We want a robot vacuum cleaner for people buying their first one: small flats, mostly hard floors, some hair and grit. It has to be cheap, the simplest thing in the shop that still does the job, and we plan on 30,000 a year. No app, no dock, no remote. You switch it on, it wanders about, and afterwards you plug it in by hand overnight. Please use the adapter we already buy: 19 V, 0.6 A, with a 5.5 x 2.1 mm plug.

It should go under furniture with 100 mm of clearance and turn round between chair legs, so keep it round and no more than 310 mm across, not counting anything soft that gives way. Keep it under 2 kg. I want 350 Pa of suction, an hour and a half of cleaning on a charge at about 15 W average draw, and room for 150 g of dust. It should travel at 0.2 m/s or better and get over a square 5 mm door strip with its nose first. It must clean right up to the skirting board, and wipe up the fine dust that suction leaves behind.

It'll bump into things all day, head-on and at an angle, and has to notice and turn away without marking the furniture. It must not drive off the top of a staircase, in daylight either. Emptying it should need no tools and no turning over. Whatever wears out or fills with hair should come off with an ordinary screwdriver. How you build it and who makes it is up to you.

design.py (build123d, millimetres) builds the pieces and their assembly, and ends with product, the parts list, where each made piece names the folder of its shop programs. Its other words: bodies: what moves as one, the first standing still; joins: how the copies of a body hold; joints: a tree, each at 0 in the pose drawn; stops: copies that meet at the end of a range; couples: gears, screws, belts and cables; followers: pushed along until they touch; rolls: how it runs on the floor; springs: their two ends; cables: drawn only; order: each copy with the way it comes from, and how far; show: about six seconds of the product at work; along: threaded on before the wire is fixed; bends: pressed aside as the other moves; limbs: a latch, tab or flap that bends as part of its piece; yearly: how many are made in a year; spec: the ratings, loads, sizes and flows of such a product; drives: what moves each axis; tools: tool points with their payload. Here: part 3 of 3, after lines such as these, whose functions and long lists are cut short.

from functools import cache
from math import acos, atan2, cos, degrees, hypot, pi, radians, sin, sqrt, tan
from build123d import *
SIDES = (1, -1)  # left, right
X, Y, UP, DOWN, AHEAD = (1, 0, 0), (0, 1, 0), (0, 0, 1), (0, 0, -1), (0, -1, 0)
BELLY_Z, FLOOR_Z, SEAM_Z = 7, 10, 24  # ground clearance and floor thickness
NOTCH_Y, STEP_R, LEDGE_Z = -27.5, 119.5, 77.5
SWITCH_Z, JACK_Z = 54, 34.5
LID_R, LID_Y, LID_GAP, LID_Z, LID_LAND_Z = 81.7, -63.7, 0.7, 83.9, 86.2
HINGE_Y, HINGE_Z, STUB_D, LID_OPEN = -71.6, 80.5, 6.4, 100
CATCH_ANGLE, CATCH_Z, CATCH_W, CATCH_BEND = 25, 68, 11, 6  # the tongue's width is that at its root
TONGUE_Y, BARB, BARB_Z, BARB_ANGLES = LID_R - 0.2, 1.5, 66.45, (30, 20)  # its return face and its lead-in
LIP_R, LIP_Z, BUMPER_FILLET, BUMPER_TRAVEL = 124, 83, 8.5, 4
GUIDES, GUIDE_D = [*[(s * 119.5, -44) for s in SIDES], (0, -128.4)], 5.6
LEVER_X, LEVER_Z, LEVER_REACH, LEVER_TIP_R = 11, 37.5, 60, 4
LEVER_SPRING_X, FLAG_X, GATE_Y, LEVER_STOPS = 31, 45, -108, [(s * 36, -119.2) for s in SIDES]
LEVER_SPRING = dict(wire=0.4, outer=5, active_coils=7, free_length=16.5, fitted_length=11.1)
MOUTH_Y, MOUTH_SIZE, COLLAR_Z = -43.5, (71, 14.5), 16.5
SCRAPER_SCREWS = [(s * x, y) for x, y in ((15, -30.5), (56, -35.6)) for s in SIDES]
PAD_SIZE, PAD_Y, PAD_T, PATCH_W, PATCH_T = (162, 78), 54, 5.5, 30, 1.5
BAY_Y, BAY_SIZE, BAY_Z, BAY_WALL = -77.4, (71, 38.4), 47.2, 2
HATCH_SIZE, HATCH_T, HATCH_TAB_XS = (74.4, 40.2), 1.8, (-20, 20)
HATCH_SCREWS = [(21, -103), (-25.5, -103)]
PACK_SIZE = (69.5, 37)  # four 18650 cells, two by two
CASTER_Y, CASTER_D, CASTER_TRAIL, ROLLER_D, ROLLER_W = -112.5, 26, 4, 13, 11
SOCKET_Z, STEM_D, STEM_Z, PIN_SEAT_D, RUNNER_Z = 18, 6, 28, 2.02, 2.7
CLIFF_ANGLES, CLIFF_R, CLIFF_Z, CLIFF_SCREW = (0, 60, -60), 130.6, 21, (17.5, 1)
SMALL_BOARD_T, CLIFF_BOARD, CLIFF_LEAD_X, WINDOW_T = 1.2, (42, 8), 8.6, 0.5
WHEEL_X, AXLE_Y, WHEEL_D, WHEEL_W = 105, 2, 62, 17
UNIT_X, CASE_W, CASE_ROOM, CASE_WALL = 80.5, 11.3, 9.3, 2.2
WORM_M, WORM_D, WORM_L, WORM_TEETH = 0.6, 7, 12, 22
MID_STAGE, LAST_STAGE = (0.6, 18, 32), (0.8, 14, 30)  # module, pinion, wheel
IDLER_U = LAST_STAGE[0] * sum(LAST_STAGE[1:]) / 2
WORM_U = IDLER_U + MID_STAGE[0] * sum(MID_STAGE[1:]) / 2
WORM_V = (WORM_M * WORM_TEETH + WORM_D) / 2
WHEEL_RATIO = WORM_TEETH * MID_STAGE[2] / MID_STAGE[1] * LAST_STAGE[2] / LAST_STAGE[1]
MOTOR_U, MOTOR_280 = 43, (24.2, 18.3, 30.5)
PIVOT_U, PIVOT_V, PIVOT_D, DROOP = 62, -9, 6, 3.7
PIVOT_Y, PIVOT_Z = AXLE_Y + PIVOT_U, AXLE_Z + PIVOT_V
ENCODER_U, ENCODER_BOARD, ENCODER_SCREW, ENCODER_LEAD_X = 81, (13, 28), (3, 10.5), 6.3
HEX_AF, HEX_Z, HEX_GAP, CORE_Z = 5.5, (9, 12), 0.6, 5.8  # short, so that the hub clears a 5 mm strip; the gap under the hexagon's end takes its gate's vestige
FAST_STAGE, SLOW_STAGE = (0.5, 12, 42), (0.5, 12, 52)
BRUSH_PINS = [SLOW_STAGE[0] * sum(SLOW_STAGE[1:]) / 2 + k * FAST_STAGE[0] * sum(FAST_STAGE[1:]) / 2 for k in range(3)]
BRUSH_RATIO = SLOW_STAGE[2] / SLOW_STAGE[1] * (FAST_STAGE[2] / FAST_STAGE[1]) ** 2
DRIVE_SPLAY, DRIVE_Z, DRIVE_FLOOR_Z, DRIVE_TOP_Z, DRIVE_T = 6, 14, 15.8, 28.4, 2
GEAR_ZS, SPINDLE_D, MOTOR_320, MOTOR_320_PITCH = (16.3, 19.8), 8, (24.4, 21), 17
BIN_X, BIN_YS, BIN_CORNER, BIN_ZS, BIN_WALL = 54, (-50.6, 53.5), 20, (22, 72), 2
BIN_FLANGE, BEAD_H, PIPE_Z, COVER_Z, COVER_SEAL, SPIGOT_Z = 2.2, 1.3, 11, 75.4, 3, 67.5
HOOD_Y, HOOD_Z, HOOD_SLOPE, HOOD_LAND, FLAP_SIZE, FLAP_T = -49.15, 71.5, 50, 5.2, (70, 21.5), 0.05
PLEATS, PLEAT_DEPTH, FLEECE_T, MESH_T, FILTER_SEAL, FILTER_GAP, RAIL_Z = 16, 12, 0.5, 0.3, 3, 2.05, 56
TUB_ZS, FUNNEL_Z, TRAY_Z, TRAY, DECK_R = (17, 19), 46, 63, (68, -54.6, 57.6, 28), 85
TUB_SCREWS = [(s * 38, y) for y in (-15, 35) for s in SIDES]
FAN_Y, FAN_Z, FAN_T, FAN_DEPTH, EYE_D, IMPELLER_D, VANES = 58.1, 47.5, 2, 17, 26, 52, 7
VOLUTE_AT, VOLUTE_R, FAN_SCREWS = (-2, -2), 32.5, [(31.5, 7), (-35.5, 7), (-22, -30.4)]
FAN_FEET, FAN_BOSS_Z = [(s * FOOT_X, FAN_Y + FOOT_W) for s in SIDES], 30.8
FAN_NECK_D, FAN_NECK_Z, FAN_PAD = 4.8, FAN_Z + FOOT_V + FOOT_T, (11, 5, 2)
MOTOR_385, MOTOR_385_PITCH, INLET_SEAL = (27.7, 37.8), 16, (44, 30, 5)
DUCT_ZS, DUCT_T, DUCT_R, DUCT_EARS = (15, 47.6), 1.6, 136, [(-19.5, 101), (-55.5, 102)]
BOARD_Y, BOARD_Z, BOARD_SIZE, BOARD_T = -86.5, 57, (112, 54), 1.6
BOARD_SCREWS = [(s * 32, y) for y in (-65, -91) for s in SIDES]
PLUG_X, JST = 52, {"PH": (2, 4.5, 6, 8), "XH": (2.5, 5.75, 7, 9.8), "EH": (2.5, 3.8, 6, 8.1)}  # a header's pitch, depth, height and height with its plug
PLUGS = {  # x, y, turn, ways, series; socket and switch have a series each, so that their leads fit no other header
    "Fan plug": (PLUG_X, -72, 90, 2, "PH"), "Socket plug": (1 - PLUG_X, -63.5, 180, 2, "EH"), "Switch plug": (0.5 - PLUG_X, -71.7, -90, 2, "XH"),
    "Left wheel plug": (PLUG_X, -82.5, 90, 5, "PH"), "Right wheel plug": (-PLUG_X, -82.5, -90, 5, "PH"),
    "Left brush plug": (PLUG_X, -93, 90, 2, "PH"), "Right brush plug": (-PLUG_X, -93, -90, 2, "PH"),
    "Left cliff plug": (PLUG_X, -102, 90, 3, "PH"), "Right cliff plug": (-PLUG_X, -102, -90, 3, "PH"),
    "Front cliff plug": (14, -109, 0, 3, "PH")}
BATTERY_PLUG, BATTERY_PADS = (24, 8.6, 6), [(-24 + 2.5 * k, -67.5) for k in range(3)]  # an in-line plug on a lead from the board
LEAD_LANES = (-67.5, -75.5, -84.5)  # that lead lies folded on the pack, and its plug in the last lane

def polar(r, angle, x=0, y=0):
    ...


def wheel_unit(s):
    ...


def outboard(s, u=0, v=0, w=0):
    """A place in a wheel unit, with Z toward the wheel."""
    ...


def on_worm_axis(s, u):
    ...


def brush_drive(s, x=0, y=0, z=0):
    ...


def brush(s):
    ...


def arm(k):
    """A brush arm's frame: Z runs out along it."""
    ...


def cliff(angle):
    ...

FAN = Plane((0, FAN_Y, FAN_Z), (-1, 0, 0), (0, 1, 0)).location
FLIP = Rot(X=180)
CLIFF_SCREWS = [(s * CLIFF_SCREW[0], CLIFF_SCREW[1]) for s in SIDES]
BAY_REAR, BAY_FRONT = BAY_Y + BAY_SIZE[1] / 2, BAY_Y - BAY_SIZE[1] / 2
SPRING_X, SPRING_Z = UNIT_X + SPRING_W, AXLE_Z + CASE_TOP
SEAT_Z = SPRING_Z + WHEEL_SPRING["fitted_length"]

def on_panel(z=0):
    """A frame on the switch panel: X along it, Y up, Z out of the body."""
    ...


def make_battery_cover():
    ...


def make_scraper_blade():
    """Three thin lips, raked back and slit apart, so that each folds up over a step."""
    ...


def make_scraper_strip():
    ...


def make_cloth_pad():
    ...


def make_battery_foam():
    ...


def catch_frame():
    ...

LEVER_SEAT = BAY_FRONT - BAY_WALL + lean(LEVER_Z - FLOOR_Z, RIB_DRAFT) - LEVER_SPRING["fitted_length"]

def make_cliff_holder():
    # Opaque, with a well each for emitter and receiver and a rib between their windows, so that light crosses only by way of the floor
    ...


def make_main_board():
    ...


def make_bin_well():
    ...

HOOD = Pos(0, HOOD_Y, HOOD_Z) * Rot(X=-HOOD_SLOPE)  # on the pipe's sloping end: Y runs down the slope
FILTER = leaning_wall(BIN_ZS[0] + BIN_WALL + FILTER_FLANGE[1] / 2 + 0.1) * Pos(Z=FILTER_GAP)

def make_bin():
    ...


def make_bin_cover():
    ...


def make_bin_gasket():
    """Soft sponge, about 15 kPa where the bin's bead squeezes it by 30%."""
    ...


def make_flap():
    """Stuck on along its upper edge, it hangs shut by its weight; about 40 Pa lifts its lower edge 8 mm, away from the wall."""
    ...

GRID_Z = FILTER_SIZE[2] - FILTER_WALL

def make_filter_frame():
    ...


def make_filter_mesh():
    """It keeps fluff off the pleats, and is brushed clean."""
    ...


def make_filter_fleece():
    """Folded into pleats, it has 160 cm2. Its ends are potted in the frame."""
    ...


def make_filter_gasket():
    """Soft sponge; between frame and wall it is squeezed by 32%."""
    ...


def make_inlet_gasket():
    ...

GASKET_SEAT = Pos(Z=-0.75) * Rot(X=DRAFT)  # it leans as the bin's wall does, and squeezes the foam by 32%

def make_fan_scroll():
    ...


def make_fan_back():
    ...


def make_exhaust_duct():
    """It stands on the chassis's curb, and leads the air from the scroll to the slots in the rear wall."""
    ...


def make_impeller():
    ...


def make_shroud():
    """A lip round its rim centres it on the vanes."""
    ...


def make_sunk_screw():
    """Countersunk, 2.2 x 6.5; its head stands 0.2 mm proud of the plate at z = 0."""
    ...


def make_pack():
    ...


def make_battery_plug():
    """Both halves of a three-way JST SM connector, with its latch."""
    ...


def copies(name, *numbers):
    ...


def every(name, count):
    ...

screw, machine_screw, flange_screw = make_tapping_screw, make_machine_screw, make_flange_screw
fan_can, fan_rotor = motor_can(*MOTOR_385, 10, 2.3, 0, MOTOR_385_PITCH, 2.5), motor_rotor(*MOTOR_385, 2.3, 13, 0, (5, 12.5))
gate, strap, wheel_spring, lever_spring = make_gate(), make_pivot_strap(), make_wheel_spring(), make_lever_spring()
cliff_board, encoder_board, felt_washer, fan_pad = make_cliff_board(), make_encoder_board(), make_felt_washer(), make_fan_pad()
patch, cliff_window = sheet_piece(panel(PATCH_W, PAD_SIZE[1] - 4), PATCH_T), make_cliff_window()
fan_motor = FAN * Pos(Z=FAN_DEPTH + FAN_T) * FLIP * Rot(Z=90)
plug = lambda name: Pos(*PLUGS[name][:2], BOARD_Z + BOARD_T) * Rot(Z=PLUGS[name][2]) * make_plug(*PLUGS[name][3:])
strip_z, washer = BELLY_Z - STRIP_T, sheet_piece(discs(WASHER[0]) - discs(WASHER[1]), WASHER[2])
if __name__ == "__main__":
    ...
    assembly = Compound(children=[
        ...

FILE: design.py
        *[brush(s) * Pos(Z=HEX_Z[0] - 1.4) * FLIP * screw(2.2, 9.5) for s in SIDES],  # Brush screw

        FAN * make_fan_scroll(),  # Fan scroll-1
        FAN * make_fan_back(),  # Fan back-1
        *[FAN * Pos(*spot, FAN_DEPTH + FAN_T) * screw(2.2, 9.5) for spot in FAN_SCREWS],  # Scroll screw
        fan_motor * fan_can,  # Fan motor-1
        fan_motor * fan_rotor,  # Fan rotor-1
        *[fan_motor * Pos(0, k * MOTOR_385_PITCH / 2, FAN_T) * machine_screw(2.5, 5) for k in SIDES],  # Fan motor screw
        FAN * make_impeller(),  # Impeller-1
        FAN * make_shroud(),  # Shroud-1
        FAN * GASKET_SEAT * Pos(Z=-INLET_SEAL[2]) * make_inlet_gasket(),  # Inlet gasket-1
        *[Pos(*spot, FAN_BOSS_Z) * fan_pad for spot in FAN_FEET],  # Fan pad
        *[Pos(*spot, FAN_NECK_Z) * flange_screw(8) for spot in FAN_FEET],  # Fan screw
        Location() * make_exhaust_duct(),  # Exhaust duct-1
        *[Pos(*spot, DUCT_ZS[0] + DUCT_T) * flange_screw(8) for spot in DUCT_EARS],  # Duct screw

        Location() * make_bin_well(),  # Bin well-1
        *[Pos(*spot, TUB_ZS[1]) * screw(2.9, 9.5) for spot in TUB_SCREWS],  # Well screw
        Location() * make_bin(),  # Dust bin-1
        Location() * make_bin_cover(),  # Bin cover-1
        Pos(Z=COVER_Z - COVER_SEAL) * make_bin_gasket(),  # Bin gasket-1
        HOOD * make_flap(),  # Inlet flap-1
        FILTER * make_filter_frame(),  # Filter frame-1
        FILTER * Pos(Z=GRID_Z - MESH_T) * make_filter_mesh(),  # Filter mesh-1
        FILTER * Pos(Z=GRID_Z - MESH_T - PLEAT_DEPTH) * make_filter_fleece(),  # Filter fleece-1
        FILTER * Pos(Z=-FILTER_SEAL) * make_filter_gasket(),  # Filter gasket-1

        Pos(0, BOARD_Y, BOARD_Z) * make_main_board(),  # Main board-1
        *[Pos(*spot, BOARD_Z + BOARD_T) * screw(2.9, 9.5) for spot in BOARD_SCREWS],  # Board screw
        *[Pos(s * FLAG_X, GATE_Y, BOARD_Z) * FLIP * gate for s in SIDES],  # Bumper gate
        Pos(0, LEAD_LANES[-1], BAY_Z) * make_battery_plug(),  # Battery plug-1
        plug("Switch plug"),  # Switch plug-1
        plug("Socket plug"),  # Socket plug-1
        plug("Fan plug"),  # Fan plug-1
        plug("Left wheel plug"),  # Left wheel plug-1
        plug("Right wheel plug"),  # Right wheel plug-1
        plug("Left brush plug"),  # Left brush plug-1
        plug("Right brush plug"),  # Right brush plug-1
        plug("Front cliff plug"),  # Front cliff plug-1
        plug("Left cliff plug"),  # Left cliff plug-1
        plug("Right cliff plug"),  # Right cliff plug-1
        *[cliff(a) * make_cliff_holder() for a in CLIFF_ANGLES],  # Cliff holder
        *[cliff(a) * side * cliff_window for a in CLIFF_ANGLES for side in (Pos(Z=FLOOR_Z - WINDOW_T), Pos(Z=FLOOR_Z) * Rot(Y=180))],  # Cliff window
        *[cliff(a) * Pos(Z=CLIFF_Z + SMALL_BOARD_T) * FLIP * cliff_board for a in CLIFF_ANGLES],  # Cliff board
        *[cliff(a) * Pos(*spot, CLIFF_Z + SMALL_BOARD_T) * screw(2.2, 9.5) for a in CLIFF_ANGLES for spot in CLIFF_SCREWS],  # Cliff screw
        Pos(0, BAY_Y, BAY_Z - PACK_SIZE[1]) * make_pack(),  # Battery pack-1
        Location() * make_battery_cover(),  # Battery cover-1
        Pos(0, BAY_Y, BELLY_Z + HATCH_T + 0.1) * make_battery_foam(),  # Battery foam-1
        *[Pos(*spot, BELLY_Z + 0.1) * FLIP * screw(2.9, 9.5) for spot in HATCH_SCREWS],  # Cover screw

        Location() * make_scraper_blade(),  # Scraper blade-1
        Pos(Z=strip_z) * make_scraper_strip(),  # Scraper strip-1
        *[Pos(*spot, strip_z) * FLIP * make_sunk_screw() for spot in SCRAPER_SCREWS],  # Scraper screw
        *[Pos(s * (PAD_SIZE[0] - PATCH_W - 2) / 2, PAD_Y, BELLY_Z - PATCH_T) * patch for s in SIDES],  # Pad patch
        Pos(0, PAD_Y, BELLY_Z - PATCH_T - PAD_T) * make_cloth_pad(),  # Cloth pad-1
    ])


def made(name, material, finish, **more):
    return {name: {"folder": name.lower().replace(" ", "_"), "material": material, "finish": finish, **more}}


def bought(what, *names, **more):
    return {name: {"bought": what, **more} for name in names}


def flange_screws(length, *names):
    thread = {"male": True, "d": 2.6, "pitch": -1.1, "from": [0, 0, 0], "to": [0, 0, -length]}
    return bought(f"thread-forming flange screw 2.6 x {length}, cross recess", *names, material="steel", finish="zinc steel", threads=[thread])


def sunk_screws(*names):
    thread = {"male": True, "d": 2.2, "pitch": -0.8, "from": [0, 0, -0.9], "to": [0, 0, -6.3]}
    return bought("countersunk tapping screw 2.2 x 6.5, cross recess", *names, material="steel", finish="zinc steel", threads=[thread])


def motor(what, name, grams, pitch=0, thread=(0, 0)):
    tapped = [{"male": False, "d": thread[0], "pitch": thread[1], "from": [0, s * pitch / 2, 0], "to": [0, s * pitch / 2, -3.5]} for s in SIDES if pitch]
    return (bought(what, f"{name} motor", material="steel", finish="zinc steel", grams=round(0.7 * grams), threads=tapped)
            | bought(what, f"{name} rotor", material="steel", finish="steel", grams=round(0.3 * grams)))


def point(place, x=0, y=0, z=0):
    return [round(v, 3) for v in (place * Pos(x, y, z)).position]


def put(*names, way=(0, 0, 1), travel=90):
    return {"put": list(names), "from": [round(v, 4) for v in way], "travel": travel}


def hinge(name, on, moves, at, axis, **more):
    return {"name": name, "type": "hinge", "on": on, "moves": moves, "at": list(at), "axis": list(axis), **more}

BLACK, GREY, WHITE, ORANGE, DARK = "#141415 plastic", "#6b6b6d plastic", "#f0eee6 plastic", "#f5a033 plastic", "#2a2a2c plastic"
POM = "acetal (POM)"
HANDS = [(1, 1, "left", "Left"), (-1, 2, "right", "Right")]  # side, copy number, names

PIECES = (
    made("Chassis", "ABS", GREY) | made("Shell", "ABS", BLACK) | made("Lid", "ABS", BLACK) | made("Bumper", "ABS", BLACK) | made("Lens", "PC", "#22c020 plastic")
    | made("Switch panel", "ABS", BLACK) | made("Left lever", POM, BLACK) | made("Right lever", POM, BLACK) | made("Lever spring", "stainless steel 304", "steel")
    | made("Left inner case", "ABS", DARK) | made("Left outer case", "ABS", DARK) | made("Right inner case", "ABS", DARK) | made("Right outer case", "ABS", DARK)
    | made("Worm", "brass C360", "brass") | made("Worm gear", POM, WHITE) | made("Idler gear", "PA6", WHITE) | made("Axle gear", POM, WHITE)
    | made("Axle", "cold-heading steel C10C", "steel") | made("Bush", "sintered bronze", "bronze") | made("Wheel hub", "ABS", BLACK)
    | made("Tyre", "rubber NR", "black rubber") | made("Encoder cap", POM, BLACK) | made("Encoder board", "FR4", "green")
    | made("Pivot strap", "galvanised steel DX51D", "zinc steel") | made("Wheel spring", "stainless steel 304", "steel")
    | made("Caster fork", POM, BLACK) | made("Caster roller", "PA6", DARK) | made("Caster keeper", "stainless steel 304", "stainless steel")
    | made("Brush case", "ABS", DARK) | made("Brush cover", "ABS", DARK) | made("Brush pinion", POM, WHITE) | made("Brush spindle", "PA6", WHITE)
    | made("Slow brush gear", POM, WHITE) | made("Fast brush gear", "PA6", WHITE) | made("Felt washer", "felt", "grey felt")
    | made("Left brush core", "PP", WHITE, folder="brush_core") | made("Right brush core", "PP", ORANGE, folder="brush_core") | made("Brush arms", "TPE", ORANGE)
    | made("Fan scroll", "ABS", DARK) | made("Fan back", "ABS", DARK) | made("Impeller", POM, WHITE) | made("Shroud", POM, WHITE)
    | made("Inlet gasket", "foam", "black foam") | made("Fan pad", "rubber EPDM", "black rubber") | made("Exhaust duct", "ABS", DARK)
    | made("Bin well", "ABS", BLACK) | made("Dust bin", "ABS", "clear") | made("Bin cover", "ABS", "clear") | made("Bin gasket", "foam", "black foam")
    | made("Inlet flap", "PET", "clear", flexible=True) | made("Filter frame", "ABS", GREY) | made("Filter fleece", "felt", "white felt")
    | made("Filter mesh", "fabric", "white fabric") | made("Filter gasket", "foam", "black foam")
    | made("Main board", "FR4", "green") | made("Cliff board", "FR4", "green") | made("Cliff holder", "ABS", BLACK) | made("Cliff window", "PET", DARK)
    | made("Battery cover", "ABS", GREY) | made("Battery foam", "foam", "black foam")
    | made("Scraper blade", "rubber NBR", "#77777a rubber") | made("Scraper strip", "stainless steel 304", "stainless steel") | made("Cloth pad", "fabric", "white fabric")
    | bought("TAPPING 2.9x9.5", "Shell screw", "Well screw", "Board screw", "Cover screw") | bought("TAPPING 2.9x13", "Drive screw") | bought("TAPPING 2.9x19", "Case screw")
    | bought("TAPPING 2.2x6.5", "Lens screw", "Encoder screw", "Strap screw") | bought("TAPPING 2.2x9.5", "Brush screw", "Scroll screw", "Cliff screw")
    | flange_screws(6, "Bumper screw") | flange_screws(8, "Lever screw", "Fan screw", "Duct screw") | sunk_screws("Scraper screw", "Keeper screw")
    | bought("NYLON M6", "Bumper washer", finish=BLACK)
    # The motors' screws go in with threadlocker
    | bought("ISO7045 M2x4", "Brush motor screw") | bought("ISO7045 M2.5x5", "Fan motor screw") | bought("ISO4035 M8x1", "Socket nut")
    | bought("ISO2338 2x20", "Wheel gear pin") | bought("ISO2338 2x14", "Brush gear pin") | bought("steel pin 2 x 18, knurled at one end", "Caster pin", material="steel", finish="zinc steel")
    | bought("SWITCH rocker", "Power switch") | bought("JACK 5.5x2.1", "Charging socket")
    | motor("DC motor FK-280 12 V 2 W, 6800 rpm, double shaft, both ends knurled", "Wheel", 48)
    | motor("DC motor RK-320 12 V 1 W, 7400 rpm, knurled shaft", "Brush", 34, MOTOR_320_PITCH, (2, 0.4))
    | motor("DC motor RS-385 14.4 V 7 W, 11000 rpm, knurled shaft", "Fan", 76, MOTOR_385_PITCH, (2.5, 0.45))
    | bought("lithium-ion battery pack 14.8 V 2000 mAh, 4 x 18650, with protection board and thermistor", "Battery pack", finish="#2f6fc0 plastic", grams=190)
    | bought("slotted photo-interrupter RPI-352, 3 mm gap", "Encoder gate", "Bumper gate", finish=BLACK, grams=0.2)
    | {name: {"bought": f"JST {series} connector, {ways}-way, header and plug", "finish": WHITE, "grams": 0.15 * ways} for name, (*_, ways, series) in PLUGS.items()}
    | bought("JST SM connector, 3-way, in-line, both halves", "Battery plug", finish=BLACK, grams=1.2)
    | bought("tuft of nylon bristles 0.15 x 58", "Tuft", material="PA6", finish="#48484a plastic", grams=0.4, flexible=True)
    | bought("self-adhesive hook tape, 30 wide", "Pad patch", material="fabric", finish="white fabric", grams=1.2))

BIN = ["Dust bin-1", "Bin cover-1", "Bin gasket-1", "Inlet flap-1", "Filter frame-1", "Filter mesh-1", "Filter fleece-1", "Filter gasket-1"]
BODIES = {"chassis": ["Chassis-1"], "lid": ["Lid-1"], "bumper": ["Bumper-1", *every("Bumper screw", 3), *every("Bumper washer", 3)], "bin": BIN,
          "caster": ["Caster fork-1", "Caster pin-1"], "roller": ["Caster roller-1"], "impeller": ["Fan rotor-1", "Impeller-1", "Shroud-1"]}
JOINTS = [
    hinge("lid", "chassis", "lid", (0, HINGE_Y, HINGE_Z), X, range=[0, LID_OPEN], holds_by="hand", after={"lid catch": CATCH_BEND}),
    # Hit from the side, the bumper also moves 2 mm across in its three slots
    {"name": "bumper", "type": "slide", "on": "chassis", "moves": "bumper", "at": [0, GUIDES[0][1], LEDGE_Z], "axis": Y, "range": [0, BUMPER_TRAVEL]},
    {"name": "bin", "type": "slide", "on": "chassis", "moves": "bin", "at": [0, 0, BIN_ZS[0]], "axis": UP, "range": [0, 90], "comes_out": True, "holds_by": "hand",
     "after": {"lid": LID_OPEN}},
    hinge("caster swivel", "chassis", "caster", (0, CASTER_Y, SOCKET_Z + 5), UP),
    hinge("caster roller", "caster", "roller", (0, CASTER_Y + CASTER_TRAIL, ROLLER_D / 2), X),
    hinge("fan", "chassis", "impeller", point(FAN, z=FAN_DEPTH + 20), Y)]
JOINS = [
    ["Caster pin-1", "Caster fork-1", "press"], ["Impeller-1", "Fan rotor-1", "press"], ["Shroud-1", "Impeller-1", "weld"], ["Inlet gasket-1", "Fan scroll-1", "glue"],
    ["Bin gasket-1", "Bin cover-1", "glue"], ["Bin cover-1", "Dust bin-1", "snap"], ["Inlet flap-1", "Dust bin-1", "glue"], ["Filter fleece-1", "Filter frame-1", "glue"],
    ["Filter mesh-1", "Filter frame-1", "glue"], ["Filter gasket-1", "Filter frame-1", "glue"], ["Battery foam-1", "Battery cover-1", "glue"],
    ["Power switch-1", "Switch panel-1", "snap"], ["Battery plug-1", "Battery pack-1", "rests"],
    *[[f"Cliff window-{2 * k - n}", f"Cliff holder-{k}", "glue"] for k in (1, 2, 3) for n in (0, 1)],
    *[[f"{name}-1", "Main board-1", "solder"] for name in PLUGS]]
STOPS = [*[{"joint": "bumper", "at": at, "between": ["Bumper-1", "Shell-1"]} for at in (0, BUMPER_TRAVEL)],
         {"joint": "lid", "at": LID_OPEN, "between": ["Lid-1", "Bin well-1"]}, {"joint": "bin", "at": 0, "between": ["Dust bin-1", "Bin well-1"]}]
DRIVES = [{"joint": "fan", "by": ["Fan motor-1", "Fan rotor-1"], "rated": 0.004, "peak": 0.02, "speed": 66000}]
COUPLES, FOLLOWERS, SPRINGS, UNITS = [], [], [], []
BENDS = [[tuft, "Scraper blade-1"] for tuft in every("Tuft", 6)] + [[tuft, "Caster roller-1"] for tuft in copies("Tuft", 2, 3)]

for s, n, hand, Hand in HANDS:
    one = lambda *names: [f"{name}-{n}" for name in names]
    some = lambda name, count: copies(name, *range(count * (n - 1) + 1, count * n + 1))
    inner, outer, lever, core = (f"{Hand} {name}-1" for name in ("inner case", "outer case", "lever", "brush core"))
    unit, out, inward = f"{hand} unit", (s, 0, 0), (-s, 0, 0)
    BODIES |= {
        unit: [inner, outer, *one("Wheel motor", "Encoder board", "Encoder gate"), *some("Case screw", 3), *some("Wheel gear pin", 2), *some("Bush", 2), *some("Encoder screw", 2)],
        f"{hand} wheel": one("Axle", "Axle gear", "Wheel hub", "Tyre"), f"{hand} idler": one("Idler gear"), f"{hand} worm gear": one("Worm gear"),
        f"{hand} worm": one("Wheel rotor", "Worm", "Encoder cap"), f"{hand} lever": [lever],
        f"{hand} brush": [core, *one("Brush spindle", "Brush arms", "Brush screw"), *some("Tuft", 3)],
        f"{hand} slow gear": one("Slow brush gear"), f"{hand} fast gear": one("Fast brush gear"), f"{hand} brush rotor": one("Brush rotor", "Brush pinion")}
    JOINTS += [hinge(f"{hand} suspension", "chassis", unit, (s * UNIT_X, PIVOT_Y, PIVOT_Z), X, range=[0, DROOP], lifted=True),
               hinge(f"{hand} worm", unit, f"{hand} worm", point(on_worm_axis(s, MOTOR_U + 15)), Y),
               hinge(f"{hand} lever", "chassis", f"{hand} lever", (s * LEVER_X, CASTER_Y, LEVER_Z), (0, 0, s), range=[0, 5])]
    JOINTS += [hinge(f"{hand} {name}", unit, f"{hand} {name}", point(outboard(s, u)), X) for name, u in (("wheel", 0), ("idler", IDLER_U), ("worm gear", WORM_U))]
    JOINTS += [hinge(f"{hand} {name}", "chassis", f"{hand} {name}", point(brush_drive(s, x, 0, z)), (0, 0, -s))
               for name, x, z in zip(("brush", "slow gear", "fast gear", "brush rotor"), (0, *BRUSH_PINS), (20, 20, 23, 40))]
    COUPLES += [{"follows": f"{hand} {follows}", "drive": f"{hand} {drive}", "ratio": ratio, "between": one(*between)} for follows, drive, ratio, between in (
        ("idler", "wheel", -LAST_STAGE[2] / LAST_STAGE[1], ("Idler gear", "Axle gear")),
        ("worm gear", "idler", -MID_STAGE[2] / MID_STAGE[1], ("Worm gear", "Idler gear")),
        ("worm", "worm gear", WORM_TEETH, ("Worm", "Worm gear")),
        ("slow gear", "brush", -SLOW_STAGE[2] / SLOW_STAGE[1], ("Slow brush gear", "Brush spindle")),
        ("fast gear", "slow gear", -FAST_STAGE[2] / FAST_STAGE[1], ("Fast brush gear", "Slow brush gear")),
        ("brush rotor", "fast gear", -FAST_STAGE[2] / FAST_STAGE[1], ("Brush pinion", "Fast brush gear")))]
    # A wheel: 2.8 mN m through 83.8:1 at 43%; a brush: 0.9 mN m through 53:1 at 73%
    DRIVES += [{"joint": f"{hand} wheel", "by": one("Wheel motor", "Wheel rotor"), "rated": 0.1, "peak": 0.3, "speed": round(6 * 6800 / WHEEL_RATIO)},
               {"joint": f"{hand} brush", "by": one("Brush motor", "Brush rotor"), "rated": 0.035, "peak": 0.1, "speed": round(6 * 7400 / BRUSH_RATIO)}]
    JOINS += [[*one(a, b), "press"] for a, b in (("Worm", "Wheel rotor"), ("Encoder cap", "Wheel rotor"), ("Axle gear", "Axle"), ("Wheel hub", "Axle"),
                                                 ("Tyre", "Wheel hub"), ("Brush pinion", "Brush rotor"))]
    JOINS += [[bush, case, "press"] for bush, case in zip(some("Bush", 2), (inner, outer))]
    # A tuft is folded over a wire anchor and driven into its hole
    JOINS += [[tuft, *one("Brush arms"), "press"] for tuft in some("Tuft", 3)]
    JOINS += [[*one("Brush arms"), core, "overmould"], [*one("Encoder gate", "Encoder board"), "solder"], [*one("Bumper gate"), "Main board-1", "solder"]]
    JOINS += [[*one("Pad patch"), "Chassis-1", "glue"], [*one("Pad patch"), "Cloth pad-1", "sew"]]
    STOPS += [{"joint": f"{hand} suspension", "at": 0, "between": [inner, "Bin well-1"]}, {"joint": f"{hand} suspension", "at": DROOP, "between": [inner, "Chassis-1"]}]
    FOLLOWERS += [{"joint": f"{hand} lever", "between": [lever, "Bumper-1"], "toward": -1}]
    SPRINGS += [{"copy": f"Wheel spring-{n}", "from": [unit, [s * SPRING_X, AXLE_Y, SPRING_Z]], "to": ["chassis", [s * SPRING_X, AXLE_Y, SEAT_Z]]},
                {"copy": f"Lever spring-{n}", "from": [f"{hand} lever", [s * LEVER_SPRING_X, LEVER_SEAT, LEVER_Z]],
                 "to": ["chassis", [s * LEVER_SPRING_X, LEVER_SEAT + LEVER_SPRING["fitted_length"], LEVER_Z]]}]
    UNITS += [
        {"group": f"{hand} worm drive", "steps": [{"put": one("Wheel motor", "Wheel rotor")}, put(*one("Worm"), way=AHEAD, travel=20), put(*one("Encoder cap"), way=Y, travel=15)]},
        {"group": f"{hand} axle", "steps": [{"put": one("Axle")}, put(*one("Axle gear"), way=inward, travel=30)]},
        {"group": f"{hand} outer case", "steps": [{"put": [outer]}, put(some("Bush", 2)[1], way=inward, travel=25)]},
        {"group": f"{hand} wheel", "steps": [{"put": one("Wheel hub")}, put(*one("Tyre"), way=out, travel=25)]},
        {"group": f"{hand} encoder", "steps": [{"put": one("Encoder board")}, put(*one("Encoder gate"), way=out, travel=10)]},
        {"group": unit, "steps": [
            {"put": [inner]}, put(some("Bush", 2)[0], *some("Wheel gear pin", 2), f"@{hand} encoder", way=out, travel=30), put(*some("Encoder screw", 2), way=out, travel=30),
            put(f"@{hand} axle", *one("Worm gear"), way=out, travel=30), put(f"@{hand} worm drive", way=out, travel=30), put(*one("Idler gear"), way=out, travel=45),
            put(f"@{hand} outer case", way=out, travel=45), put(*some("Case screw", 3), way=inward, travel=30), put(f"@{hand} wheel", way=out, travel=30)]},
        {"group": f"{hand} brush motor", "steps": [
            {"put": one("Brush motor", "Brush rotor")}, put(*one("Brush cover"), way=DOWN, travel=20), put(*one("Brush pinion"), *some("Brush motor screw", 2), way=DOWN, travel=20)]},
        {"group": f"{hand} brush drive", "steps": [
            {"put": one("Brush case")}, put(*some("Brush gear pin", 2), *one("Brush spindle"), travel=30), put(*one("Slow brush gear"), travel=30),
            put(*one("Fast brush gear"), travel=30), put(f"@{hand} brush motor", travel=30)]},
        {"group": f"{hand} brush", "steps": [
            {"put": [core]}, {"put": one("Brush arms"), "in_place": "poured"}, *[put(tuft, way=Plane(brush(s) * arm(k)).z_dir, travel=15) for k, tuft in enumerate(some("Tuft", 3))]]},
        {"group": f"{hand} lever", "steps": [{"put": [lever]}, put(*one("Lever spring"), way=Y, travel=15)]}]

OUT_OF_WALL = Plane(on_panel()).z_dir
ORDER = [
    *UNITS,
    {"group": "caster", "steps": [{"put": ["Caster fork-1"]}, put("Caster roller-1", way=DOWN, travel=20), put("Caster pin-1", way=X, travel=30)]},
    {"group": "impeller", "steps": [{"put": ["Impeller-1"]}, put("Shroud-1", way=AHEAD, travel=15)]},
    {"group": "fan", "steps": [
        {"put": ["Fan motor-1", "Fan rotor-1"]}, put("Fan back-1", way=AHEAD, travel=35), put(*every("Fan motor screw", 2), way=AHEAD, travel=25), put("@impeller", way=AHEAD, travel=25),
        put("Fan scroll-1", way=AHEAD, travel=25), put(*every("Scroll screw", 3), way=Y, travel=60), put("Inlet gasket-1", way=AHEAD, travel=15)]},
    {"group": "board", "steps": [{"put": ["Main board-1"]}, put(*[f"{name}-1" for name in PLUGS], travel=15), put(*every("Bumper gate", 2), way=DOWN, travel=15)]},
    *[{"group": f"cliff {k}", "steps": [{"put": [f"Cliff holder-{k}"]}, put(*copies("Cliff window", 2 * k - 1, 2 * k), way=DOWN, travel=5)]} for k in (1, 2, 3)],
    {"group": "top", "steps": [
        {"put": ["Shell-1"]}, put("Lens-1", way=DOWN), put("Lens screw-1", way=DOWN), put("Bumper-1"),
        put(*every("Bumper washer", 3), way=DOWN), put(*every("Bumper screw", 3), way=DOWN)]},
    {"group": "panel", "steps": [
        {"put": ["Switch panel-1"]}, put("Charging socket-1", way=OUT_OF_WALL, travel=30), put("Socket nut-1", way=-OUT_OF_WALL, travel=20), put("Power switch-1", way=OUT_OF_WALL, travel=30)]},
    {"group": "filter", "steps": [{"put": ["Filter frame-1"]}, *[put(f"Filter {name}-1", way=-Plane(FILTER).z_dir, travel=20) for name in ("mesh", "fleece", "gasket")]]},
    {"group": "bin cover", "steps": [{"put": ["Bin cover-1"]}, put("Bin gasket-1", way=DOWN, travel=20)]},
    {"group": "bin", "steps": [{"put": ["Dust bin-1"]}, put("Inlet flap-1", travel=30), put("@filter", way=Plane(FILTER).y_dir, travel=60), put("@bin cover", travel=25)]},
    {"group": "well", "steps": [{"put": ["Bin well-1"]}, put(*every("Wheel spring", 2), way=DOWN, travel=30)]},
    {"group": "battery", "steps": [{"put": ["Battery pack-1"]}, put("Battery plug-1", travel=10)]},
    {"group": "battery cover", "steps": [{"put": ["Battery cover-1"]}, put("Battery foam-1", travel=10)]},
    {"put": ["Chassis-1"]},
    put("@cliff 1", "@cliff 2", "@cliff 3"), put(*every("Cliff board", 3)), put(*every("Cliff screw", 6)),
    put("@left brush drive", "@right brush drive"), put(*every("Drive screw", 6)),
    put("@left lever", "@right lever"), put(*every("Lever screw", 2)),
    put("@left unit", "@right unit"), put(*every("Pivot strap", 4)), put(*every("Strap screw", 8)),
    put(*every("Fan pad", 2)), put("@fan"), put(*every("Fan screw", 2)), put("Exhaust duct-1"), put(*every("Duct screw", 2)), put("@panel"),
    put("@board"), put(*every("Board screw", 4)),
    put("@well"), put(*every("Well screw", 4)), put("@bin"), put("Lid-1"),
    put("@top"), put(*every("Shell screw", 6), way=DOWN),
    put("@caster", way=DOWN, travel=30), put("Caster keeper-1", way=DOWN, travel=20), put("Keeper screw-1", way=DOWN, travel=20),
    put("Scraper blade-1", way=DOWN, travel=20), put("Scraper strip-1", way=DOWN, travel=20), put(*every("Scraper screw", 4), way=DOWN, travel=20),
    put("@battery", way=DOWN, travel=60),
    {"put": ["@battery cover"], "turn": {"at": [0, BAY_REAR + 3, FLOOR_Z], "axis": X, "angle": 8}, "path": [[0, -3, -0.4], [0, 0, -25]]},
    put(*every("Cover screw", 2), way=DOWN, travel=20),
    put(*every("Felt washer", 2), way=DOWN, travel=20), put("@left brush", "@right brush", way=DOWN, travel=20), put(*every("Brush screw", 2), way=DOWN, travel=20),
    put(*every("Pad patch", 2), way=DOWN, travel=10), put("Cloth pad-1", way=DOWN, travel=10)]


def wire(colour, start, *way, head=UP):
    """A 1.2 mm wire from a pin of a plug. The points of its way lie on the chassis, unless they name another body."""
    stops = [("chassis", start), *[p if isinstance(p[0], str) else ("chassis", p) for p in way]]
    at = [Vector(*p) for _, p in stops]
    heads = [Vector(head), *[(b - a).normalized() + (c - b).normalized() for a, b, c in zip(at, at[1:], at[2:])], at[-1] - at[-2]]
    return {"d": 1.2, "finish": f"{colour} plastic", "through": [[body, [round(v, 2) for v in p], [round(v, 3) for v in h.normalized()]] for (body, _), p, h in zip(stops, at, heads)]}


def pin(name, k):
    x, y, turn, ways, series = PLUGS[name]
    pitch, *_, mated = JST[series]
    return point(Pos(x, y, BOARD_Z + BOARD_T + mated) * Rot(Z=turn), pitch * (k - (ways - 1) / 2))


def rearward(name, k, lane):
    """Up from a plug at the board's side, and back between the bin well and its cable fingers."""
    x, y, z = pin(name, k)
    s, rise = (1 if x > 0 else -1), 0.7 * lane
    inner, level = 59 + 1.6 * (lane % 2), 34 + 2 * (lane // 2)
    over = (s * (inner + 5), max(y + 14, -66), 58 + rise)
    return [(x, y, z), (x + s * 6, y + 2, z + 6.5), over, (s * inner, -50, level + 7), (s * inner, -34, level), (s * inner, -16, level), (s * inner, 22, level), (s * inner, 56, level)]


def cliff_pad(angle, k, back=0, up=0):
    return point(cliff(angle), CLIFF_LEAD_X + 2 * (k - 1), back, CLIFF_Z + SMALL_BOARD_T + up)


# Supply rails
#   VBAT, 14.8 V from the pack (battery lead), through the 3 A fuse and the power switch (switch lead): 1 A in use, 2.2 A with both wheels at their limit
#   VIN, 19 V 0.6 A from the socket (socket lead), through a 1 A fuse and a diode to a MAX1873, which charges at 0.46 A up to 16.8 V and joins the pack between fuse and switch
#     A divider tells the controller that the adapter is in; it then keeps all drives off, and stops the charger if the pack is too cold or too hot
#   3.3 V, 0.24 A, from VBAT or VIN, through a diode each, by an AP63203 step-down: controller, lamp, buzzer, and two rails that the controller switches off while it sleeps:
#     SENSORS, 0.08 A: encoder and bumper gates, cliff receivers, the pack's thermistor; BEAMS, 0.13 A in pulses: cliff emitters
# Loads
#   Wheel motors: a DRV8870 each, limited to 0.7 A; their encoder gates: a timer input each; both by the five-way wheel leads
#   Brush motors, 0.1 A, and fan, 0.5 A: an AO3400A on a timer output, with a flyback diode each; brush and fan leads
#     A shunt shows the controller a jam, and a PTC (0.14 A for a brush, 0.75 A for the fan) cuts the motor off if the controller doesn't
#     The brush motors and their leads are alike; the right header is poled the other way, so that the brushes turn against each other
#   Cliff pairs: an analogue input each, read with the beam on and off to take daylight away; three-way cliff leads
#   The bumper gates and the lamp sit on the main board; the power switch is the stop button, and cuts all drives
POWER, SIGNAL = ("red", "black"), ("orange", "yellow", "brown")
CABLES = []
for s, n, hand, Hand in HANDS:
    unit, tag = f"{hand} unit", MOTOR_280[0] / 2 - 3
    at = lambda u, v, w: (unit, point(wheel_unit(s), u, v, s * w))
    end_u = MOTOR_U + MOTOR_280[2] + 3.8
    CABLES += [wire("red", *rearward(f"{Hand} wheel plug", 0, 4), (s * 62, 72, 57), at(end_u + 1.5, 32, -9), at(end_u, WORM_V + tag + 6, -0.5), at(end_u, WORM_V + tag, 0)),
               wire("black", *rearward(f"{Hand} wheel plug", 1, 0), (s * 58.5, 78, 35), at(end_u + 3, -10, -13), at(end_u + 0.3, -6, -1.5), at(end_u, WORM_V - tag, 0))]
    CABLES += [wire(colour, *rearward(f"{Hand} wheel plug", k + 2, k + 1), (s * 58.5, 80, 41 + 1.5 * k), at(ENCODER_U + 6, WORM_V + s * 2 * (k - 1), -17),
                    at(ENCODER_U + ENCODER_LEAD_X, WORM_V + s * 2 * (k - 1), -CASE_ROOM)) for k, colour in enumerate(SIGNAL)]
    for k, colour in enumerate(POWER):
        x, y, z = pin(f"{Hand} brush plug", k)
        tip = lambda back, up: point(brush_drive(s), BRUSH_PINS[2] + (2 * k - 1) * (MOTOR_320[0] / 2 - 3) - back, 0, DRIVE_TOP_Z + DRIVE_T + MOTOR_320[1] + 4 + up)
        CABLES += [wire(colour, (x, y, z), (x + s * 7, y + 2, z + 8), (s * (72 + 2 * k), -74, 72), tip(4, 8), tip(0, 0))]
    for k, colour in enumerate(SIGNAL):
        x, y, z = pin(f"{Hand} cliff plug", k)
        CABLES += [wire(colour, (x, y, z), (x + s * 7, y, z + 6), (s * 84, y + 14, 60), cliff_pad(s * 60, k, 5, 14), cliff_pad(s * 60, k))]
for k, colour in enumerate(SIGNAL):
    x, y, z = pin("Front cliff plug", k)
    CABLES += [wire(colour, (x, y, z), (x, y - 6, z + 5.5), (x - 1, y - 13, z - 4), cliff_pad(0, k, 4, 14), cliff_pad(0, k))]
# The board's battery lead reaches 5 cm out of the bay, so that its plug is joined in the hand; then it folds up on top of the pack
for k, (colour, (x, y)) in enumerate(zip(("red", "white", "black"), BATTERY_PADS)):
    (first, second, last), z, end = LEAD_LANES, BAY_Z + 1.5 + 1.5 * k, BATTERY_PLUG[0] / 2
    pole, middle = last + 2.5 * (1 - k), BAY_Z + 2.3
    CABLES += [wire(colour, (x, y, BOARD_Z), (x + 1.3, y, z + 1.5), (x + 6, first, z), (8, first, z), *[(*polar((first - second) / 2, a, 13, (first + second) / 2), z) for a in (90, 0, -90)],
                    (8, second, z), (-16, second, z), (-20.5 - 1.2 * k, (second + pole) / 2, z), (-16, pole, middle), (-end, pole, middle), head=DOWN),
               wire(colour, (end, pole, middle), (end + 5, pole, middle), (end + 10, pole, BAY_Z), head=X)]
for k, colour in enumerate(POWER):
    side = 2 * k - 1
    tag = lambda x: point(FAN, x, -side * (MOTOR_385[0] / 2 - 3), FAN_DEPTH + FAN_T + MOTOR_385[1] + 3.6)
    CABLES += [wire(colour, *rearward("Fan plug", k, 6 + k), (50, 84, 52), (28, 112, FAN_Z - 8 * side), tag(-9), tag(0)),
               wire("red", *rearward("Switch plug", k, 8 + k), point(on_panel(SWITCH_Z), 0, 3.5 * side, -29), point(on_panel(SWITCH_Z), 0, 3.5 * side, -17)),
               wire(colour, *rearward("Socket plug", k, 6 + k), (-60.5, 76, 42), point(on_panel(JACK_Z), 0, 2 * side, -22), point(on_panel(JACK_Z), 0, 2 * side, -13))]

product = {
    "name": "Round robot vacuum cleaner",
    "yearly": 30000,
    "pieces": PIECES,
    "bodies": BODIES,
    "joins": JOINS,
    "joints": JOINTS,
    "stops": STOPS,
    "couples": COUPLES,
    "followers": FOLLOWERS,
    "springs": SPRINGS,
    "bends": BENDS,
    "drives": DRIVES,
    "limbs": [
        {"name": "lid catch", "of": "Lid-1", "box": [[-42, 68, CATCH_Z - 7], [-26, 80, LID_Z - 0.5]], "at": point(catch_frame().location, 0, TONGUE_Y - 0.7, LID_Z - 0.5),
         "axis": list(-catch_frame().x_dir), "range": [0, CATCH_BEND]},
        {"name": "inlet flap", "of": "Inlet flap-1", "box": [[-36, HOOD_LAND, -1], [36, FLAP_SIZE[1] + 1, 1]], "at": point(HOOD, 0, HOOD_LAND, FLAP_T), "axis": X, "range": [0, 60]}],
    "rolls": {"along": AHEAD, "wheels": [["left wheel", "Tyre-1"], ["right wheel", "Tyre-2"], ["caster roller", "Caster roller-1"]]},
    "tools": [{"on": "Dust bin-1", "at": [0, 0, 42], "payload_kg": 0.15}],
    "cables": CABLES,
    "order": ORDER,
    "show": [
        {"light": True, "seconds": 0.3},
        {"move": {"roll": 300, "left brush": 1080, "right brush": 1080, "fan": 7200}, "seconds": 1.8, "steady": True},
        {"move": {"bumper": BUMPER_TRAVEL}, "seconds": 0.3},
        {"move": {"bumper": 0, "roll": 150, "left brush": 1800, "right brush": 1800, "fan": 12240, "caster swivel": 180}, "seconds": 1.2},
        {"move": {"lid catch": CATCH_BEND}, "seconds": 0.2},
        {"move": {"lid": LID_OPEN}, "seconds": 1},
        {"move": {"bin": 90}, "seconds": 1.2}],
    "spec": {"size": [280, 280, 88], "grams": 1800, "volts": 14.8, "watts": 15, "run_hours": 1.5,
             "flows": [{"of": "air", "bar": 0.0035, "in": [0, MOUTH_Y, FLOOR_Z + 3], "out": [-26, 128, 36], "open": {"inlet flap": 30}, "bore": 4}]},
}
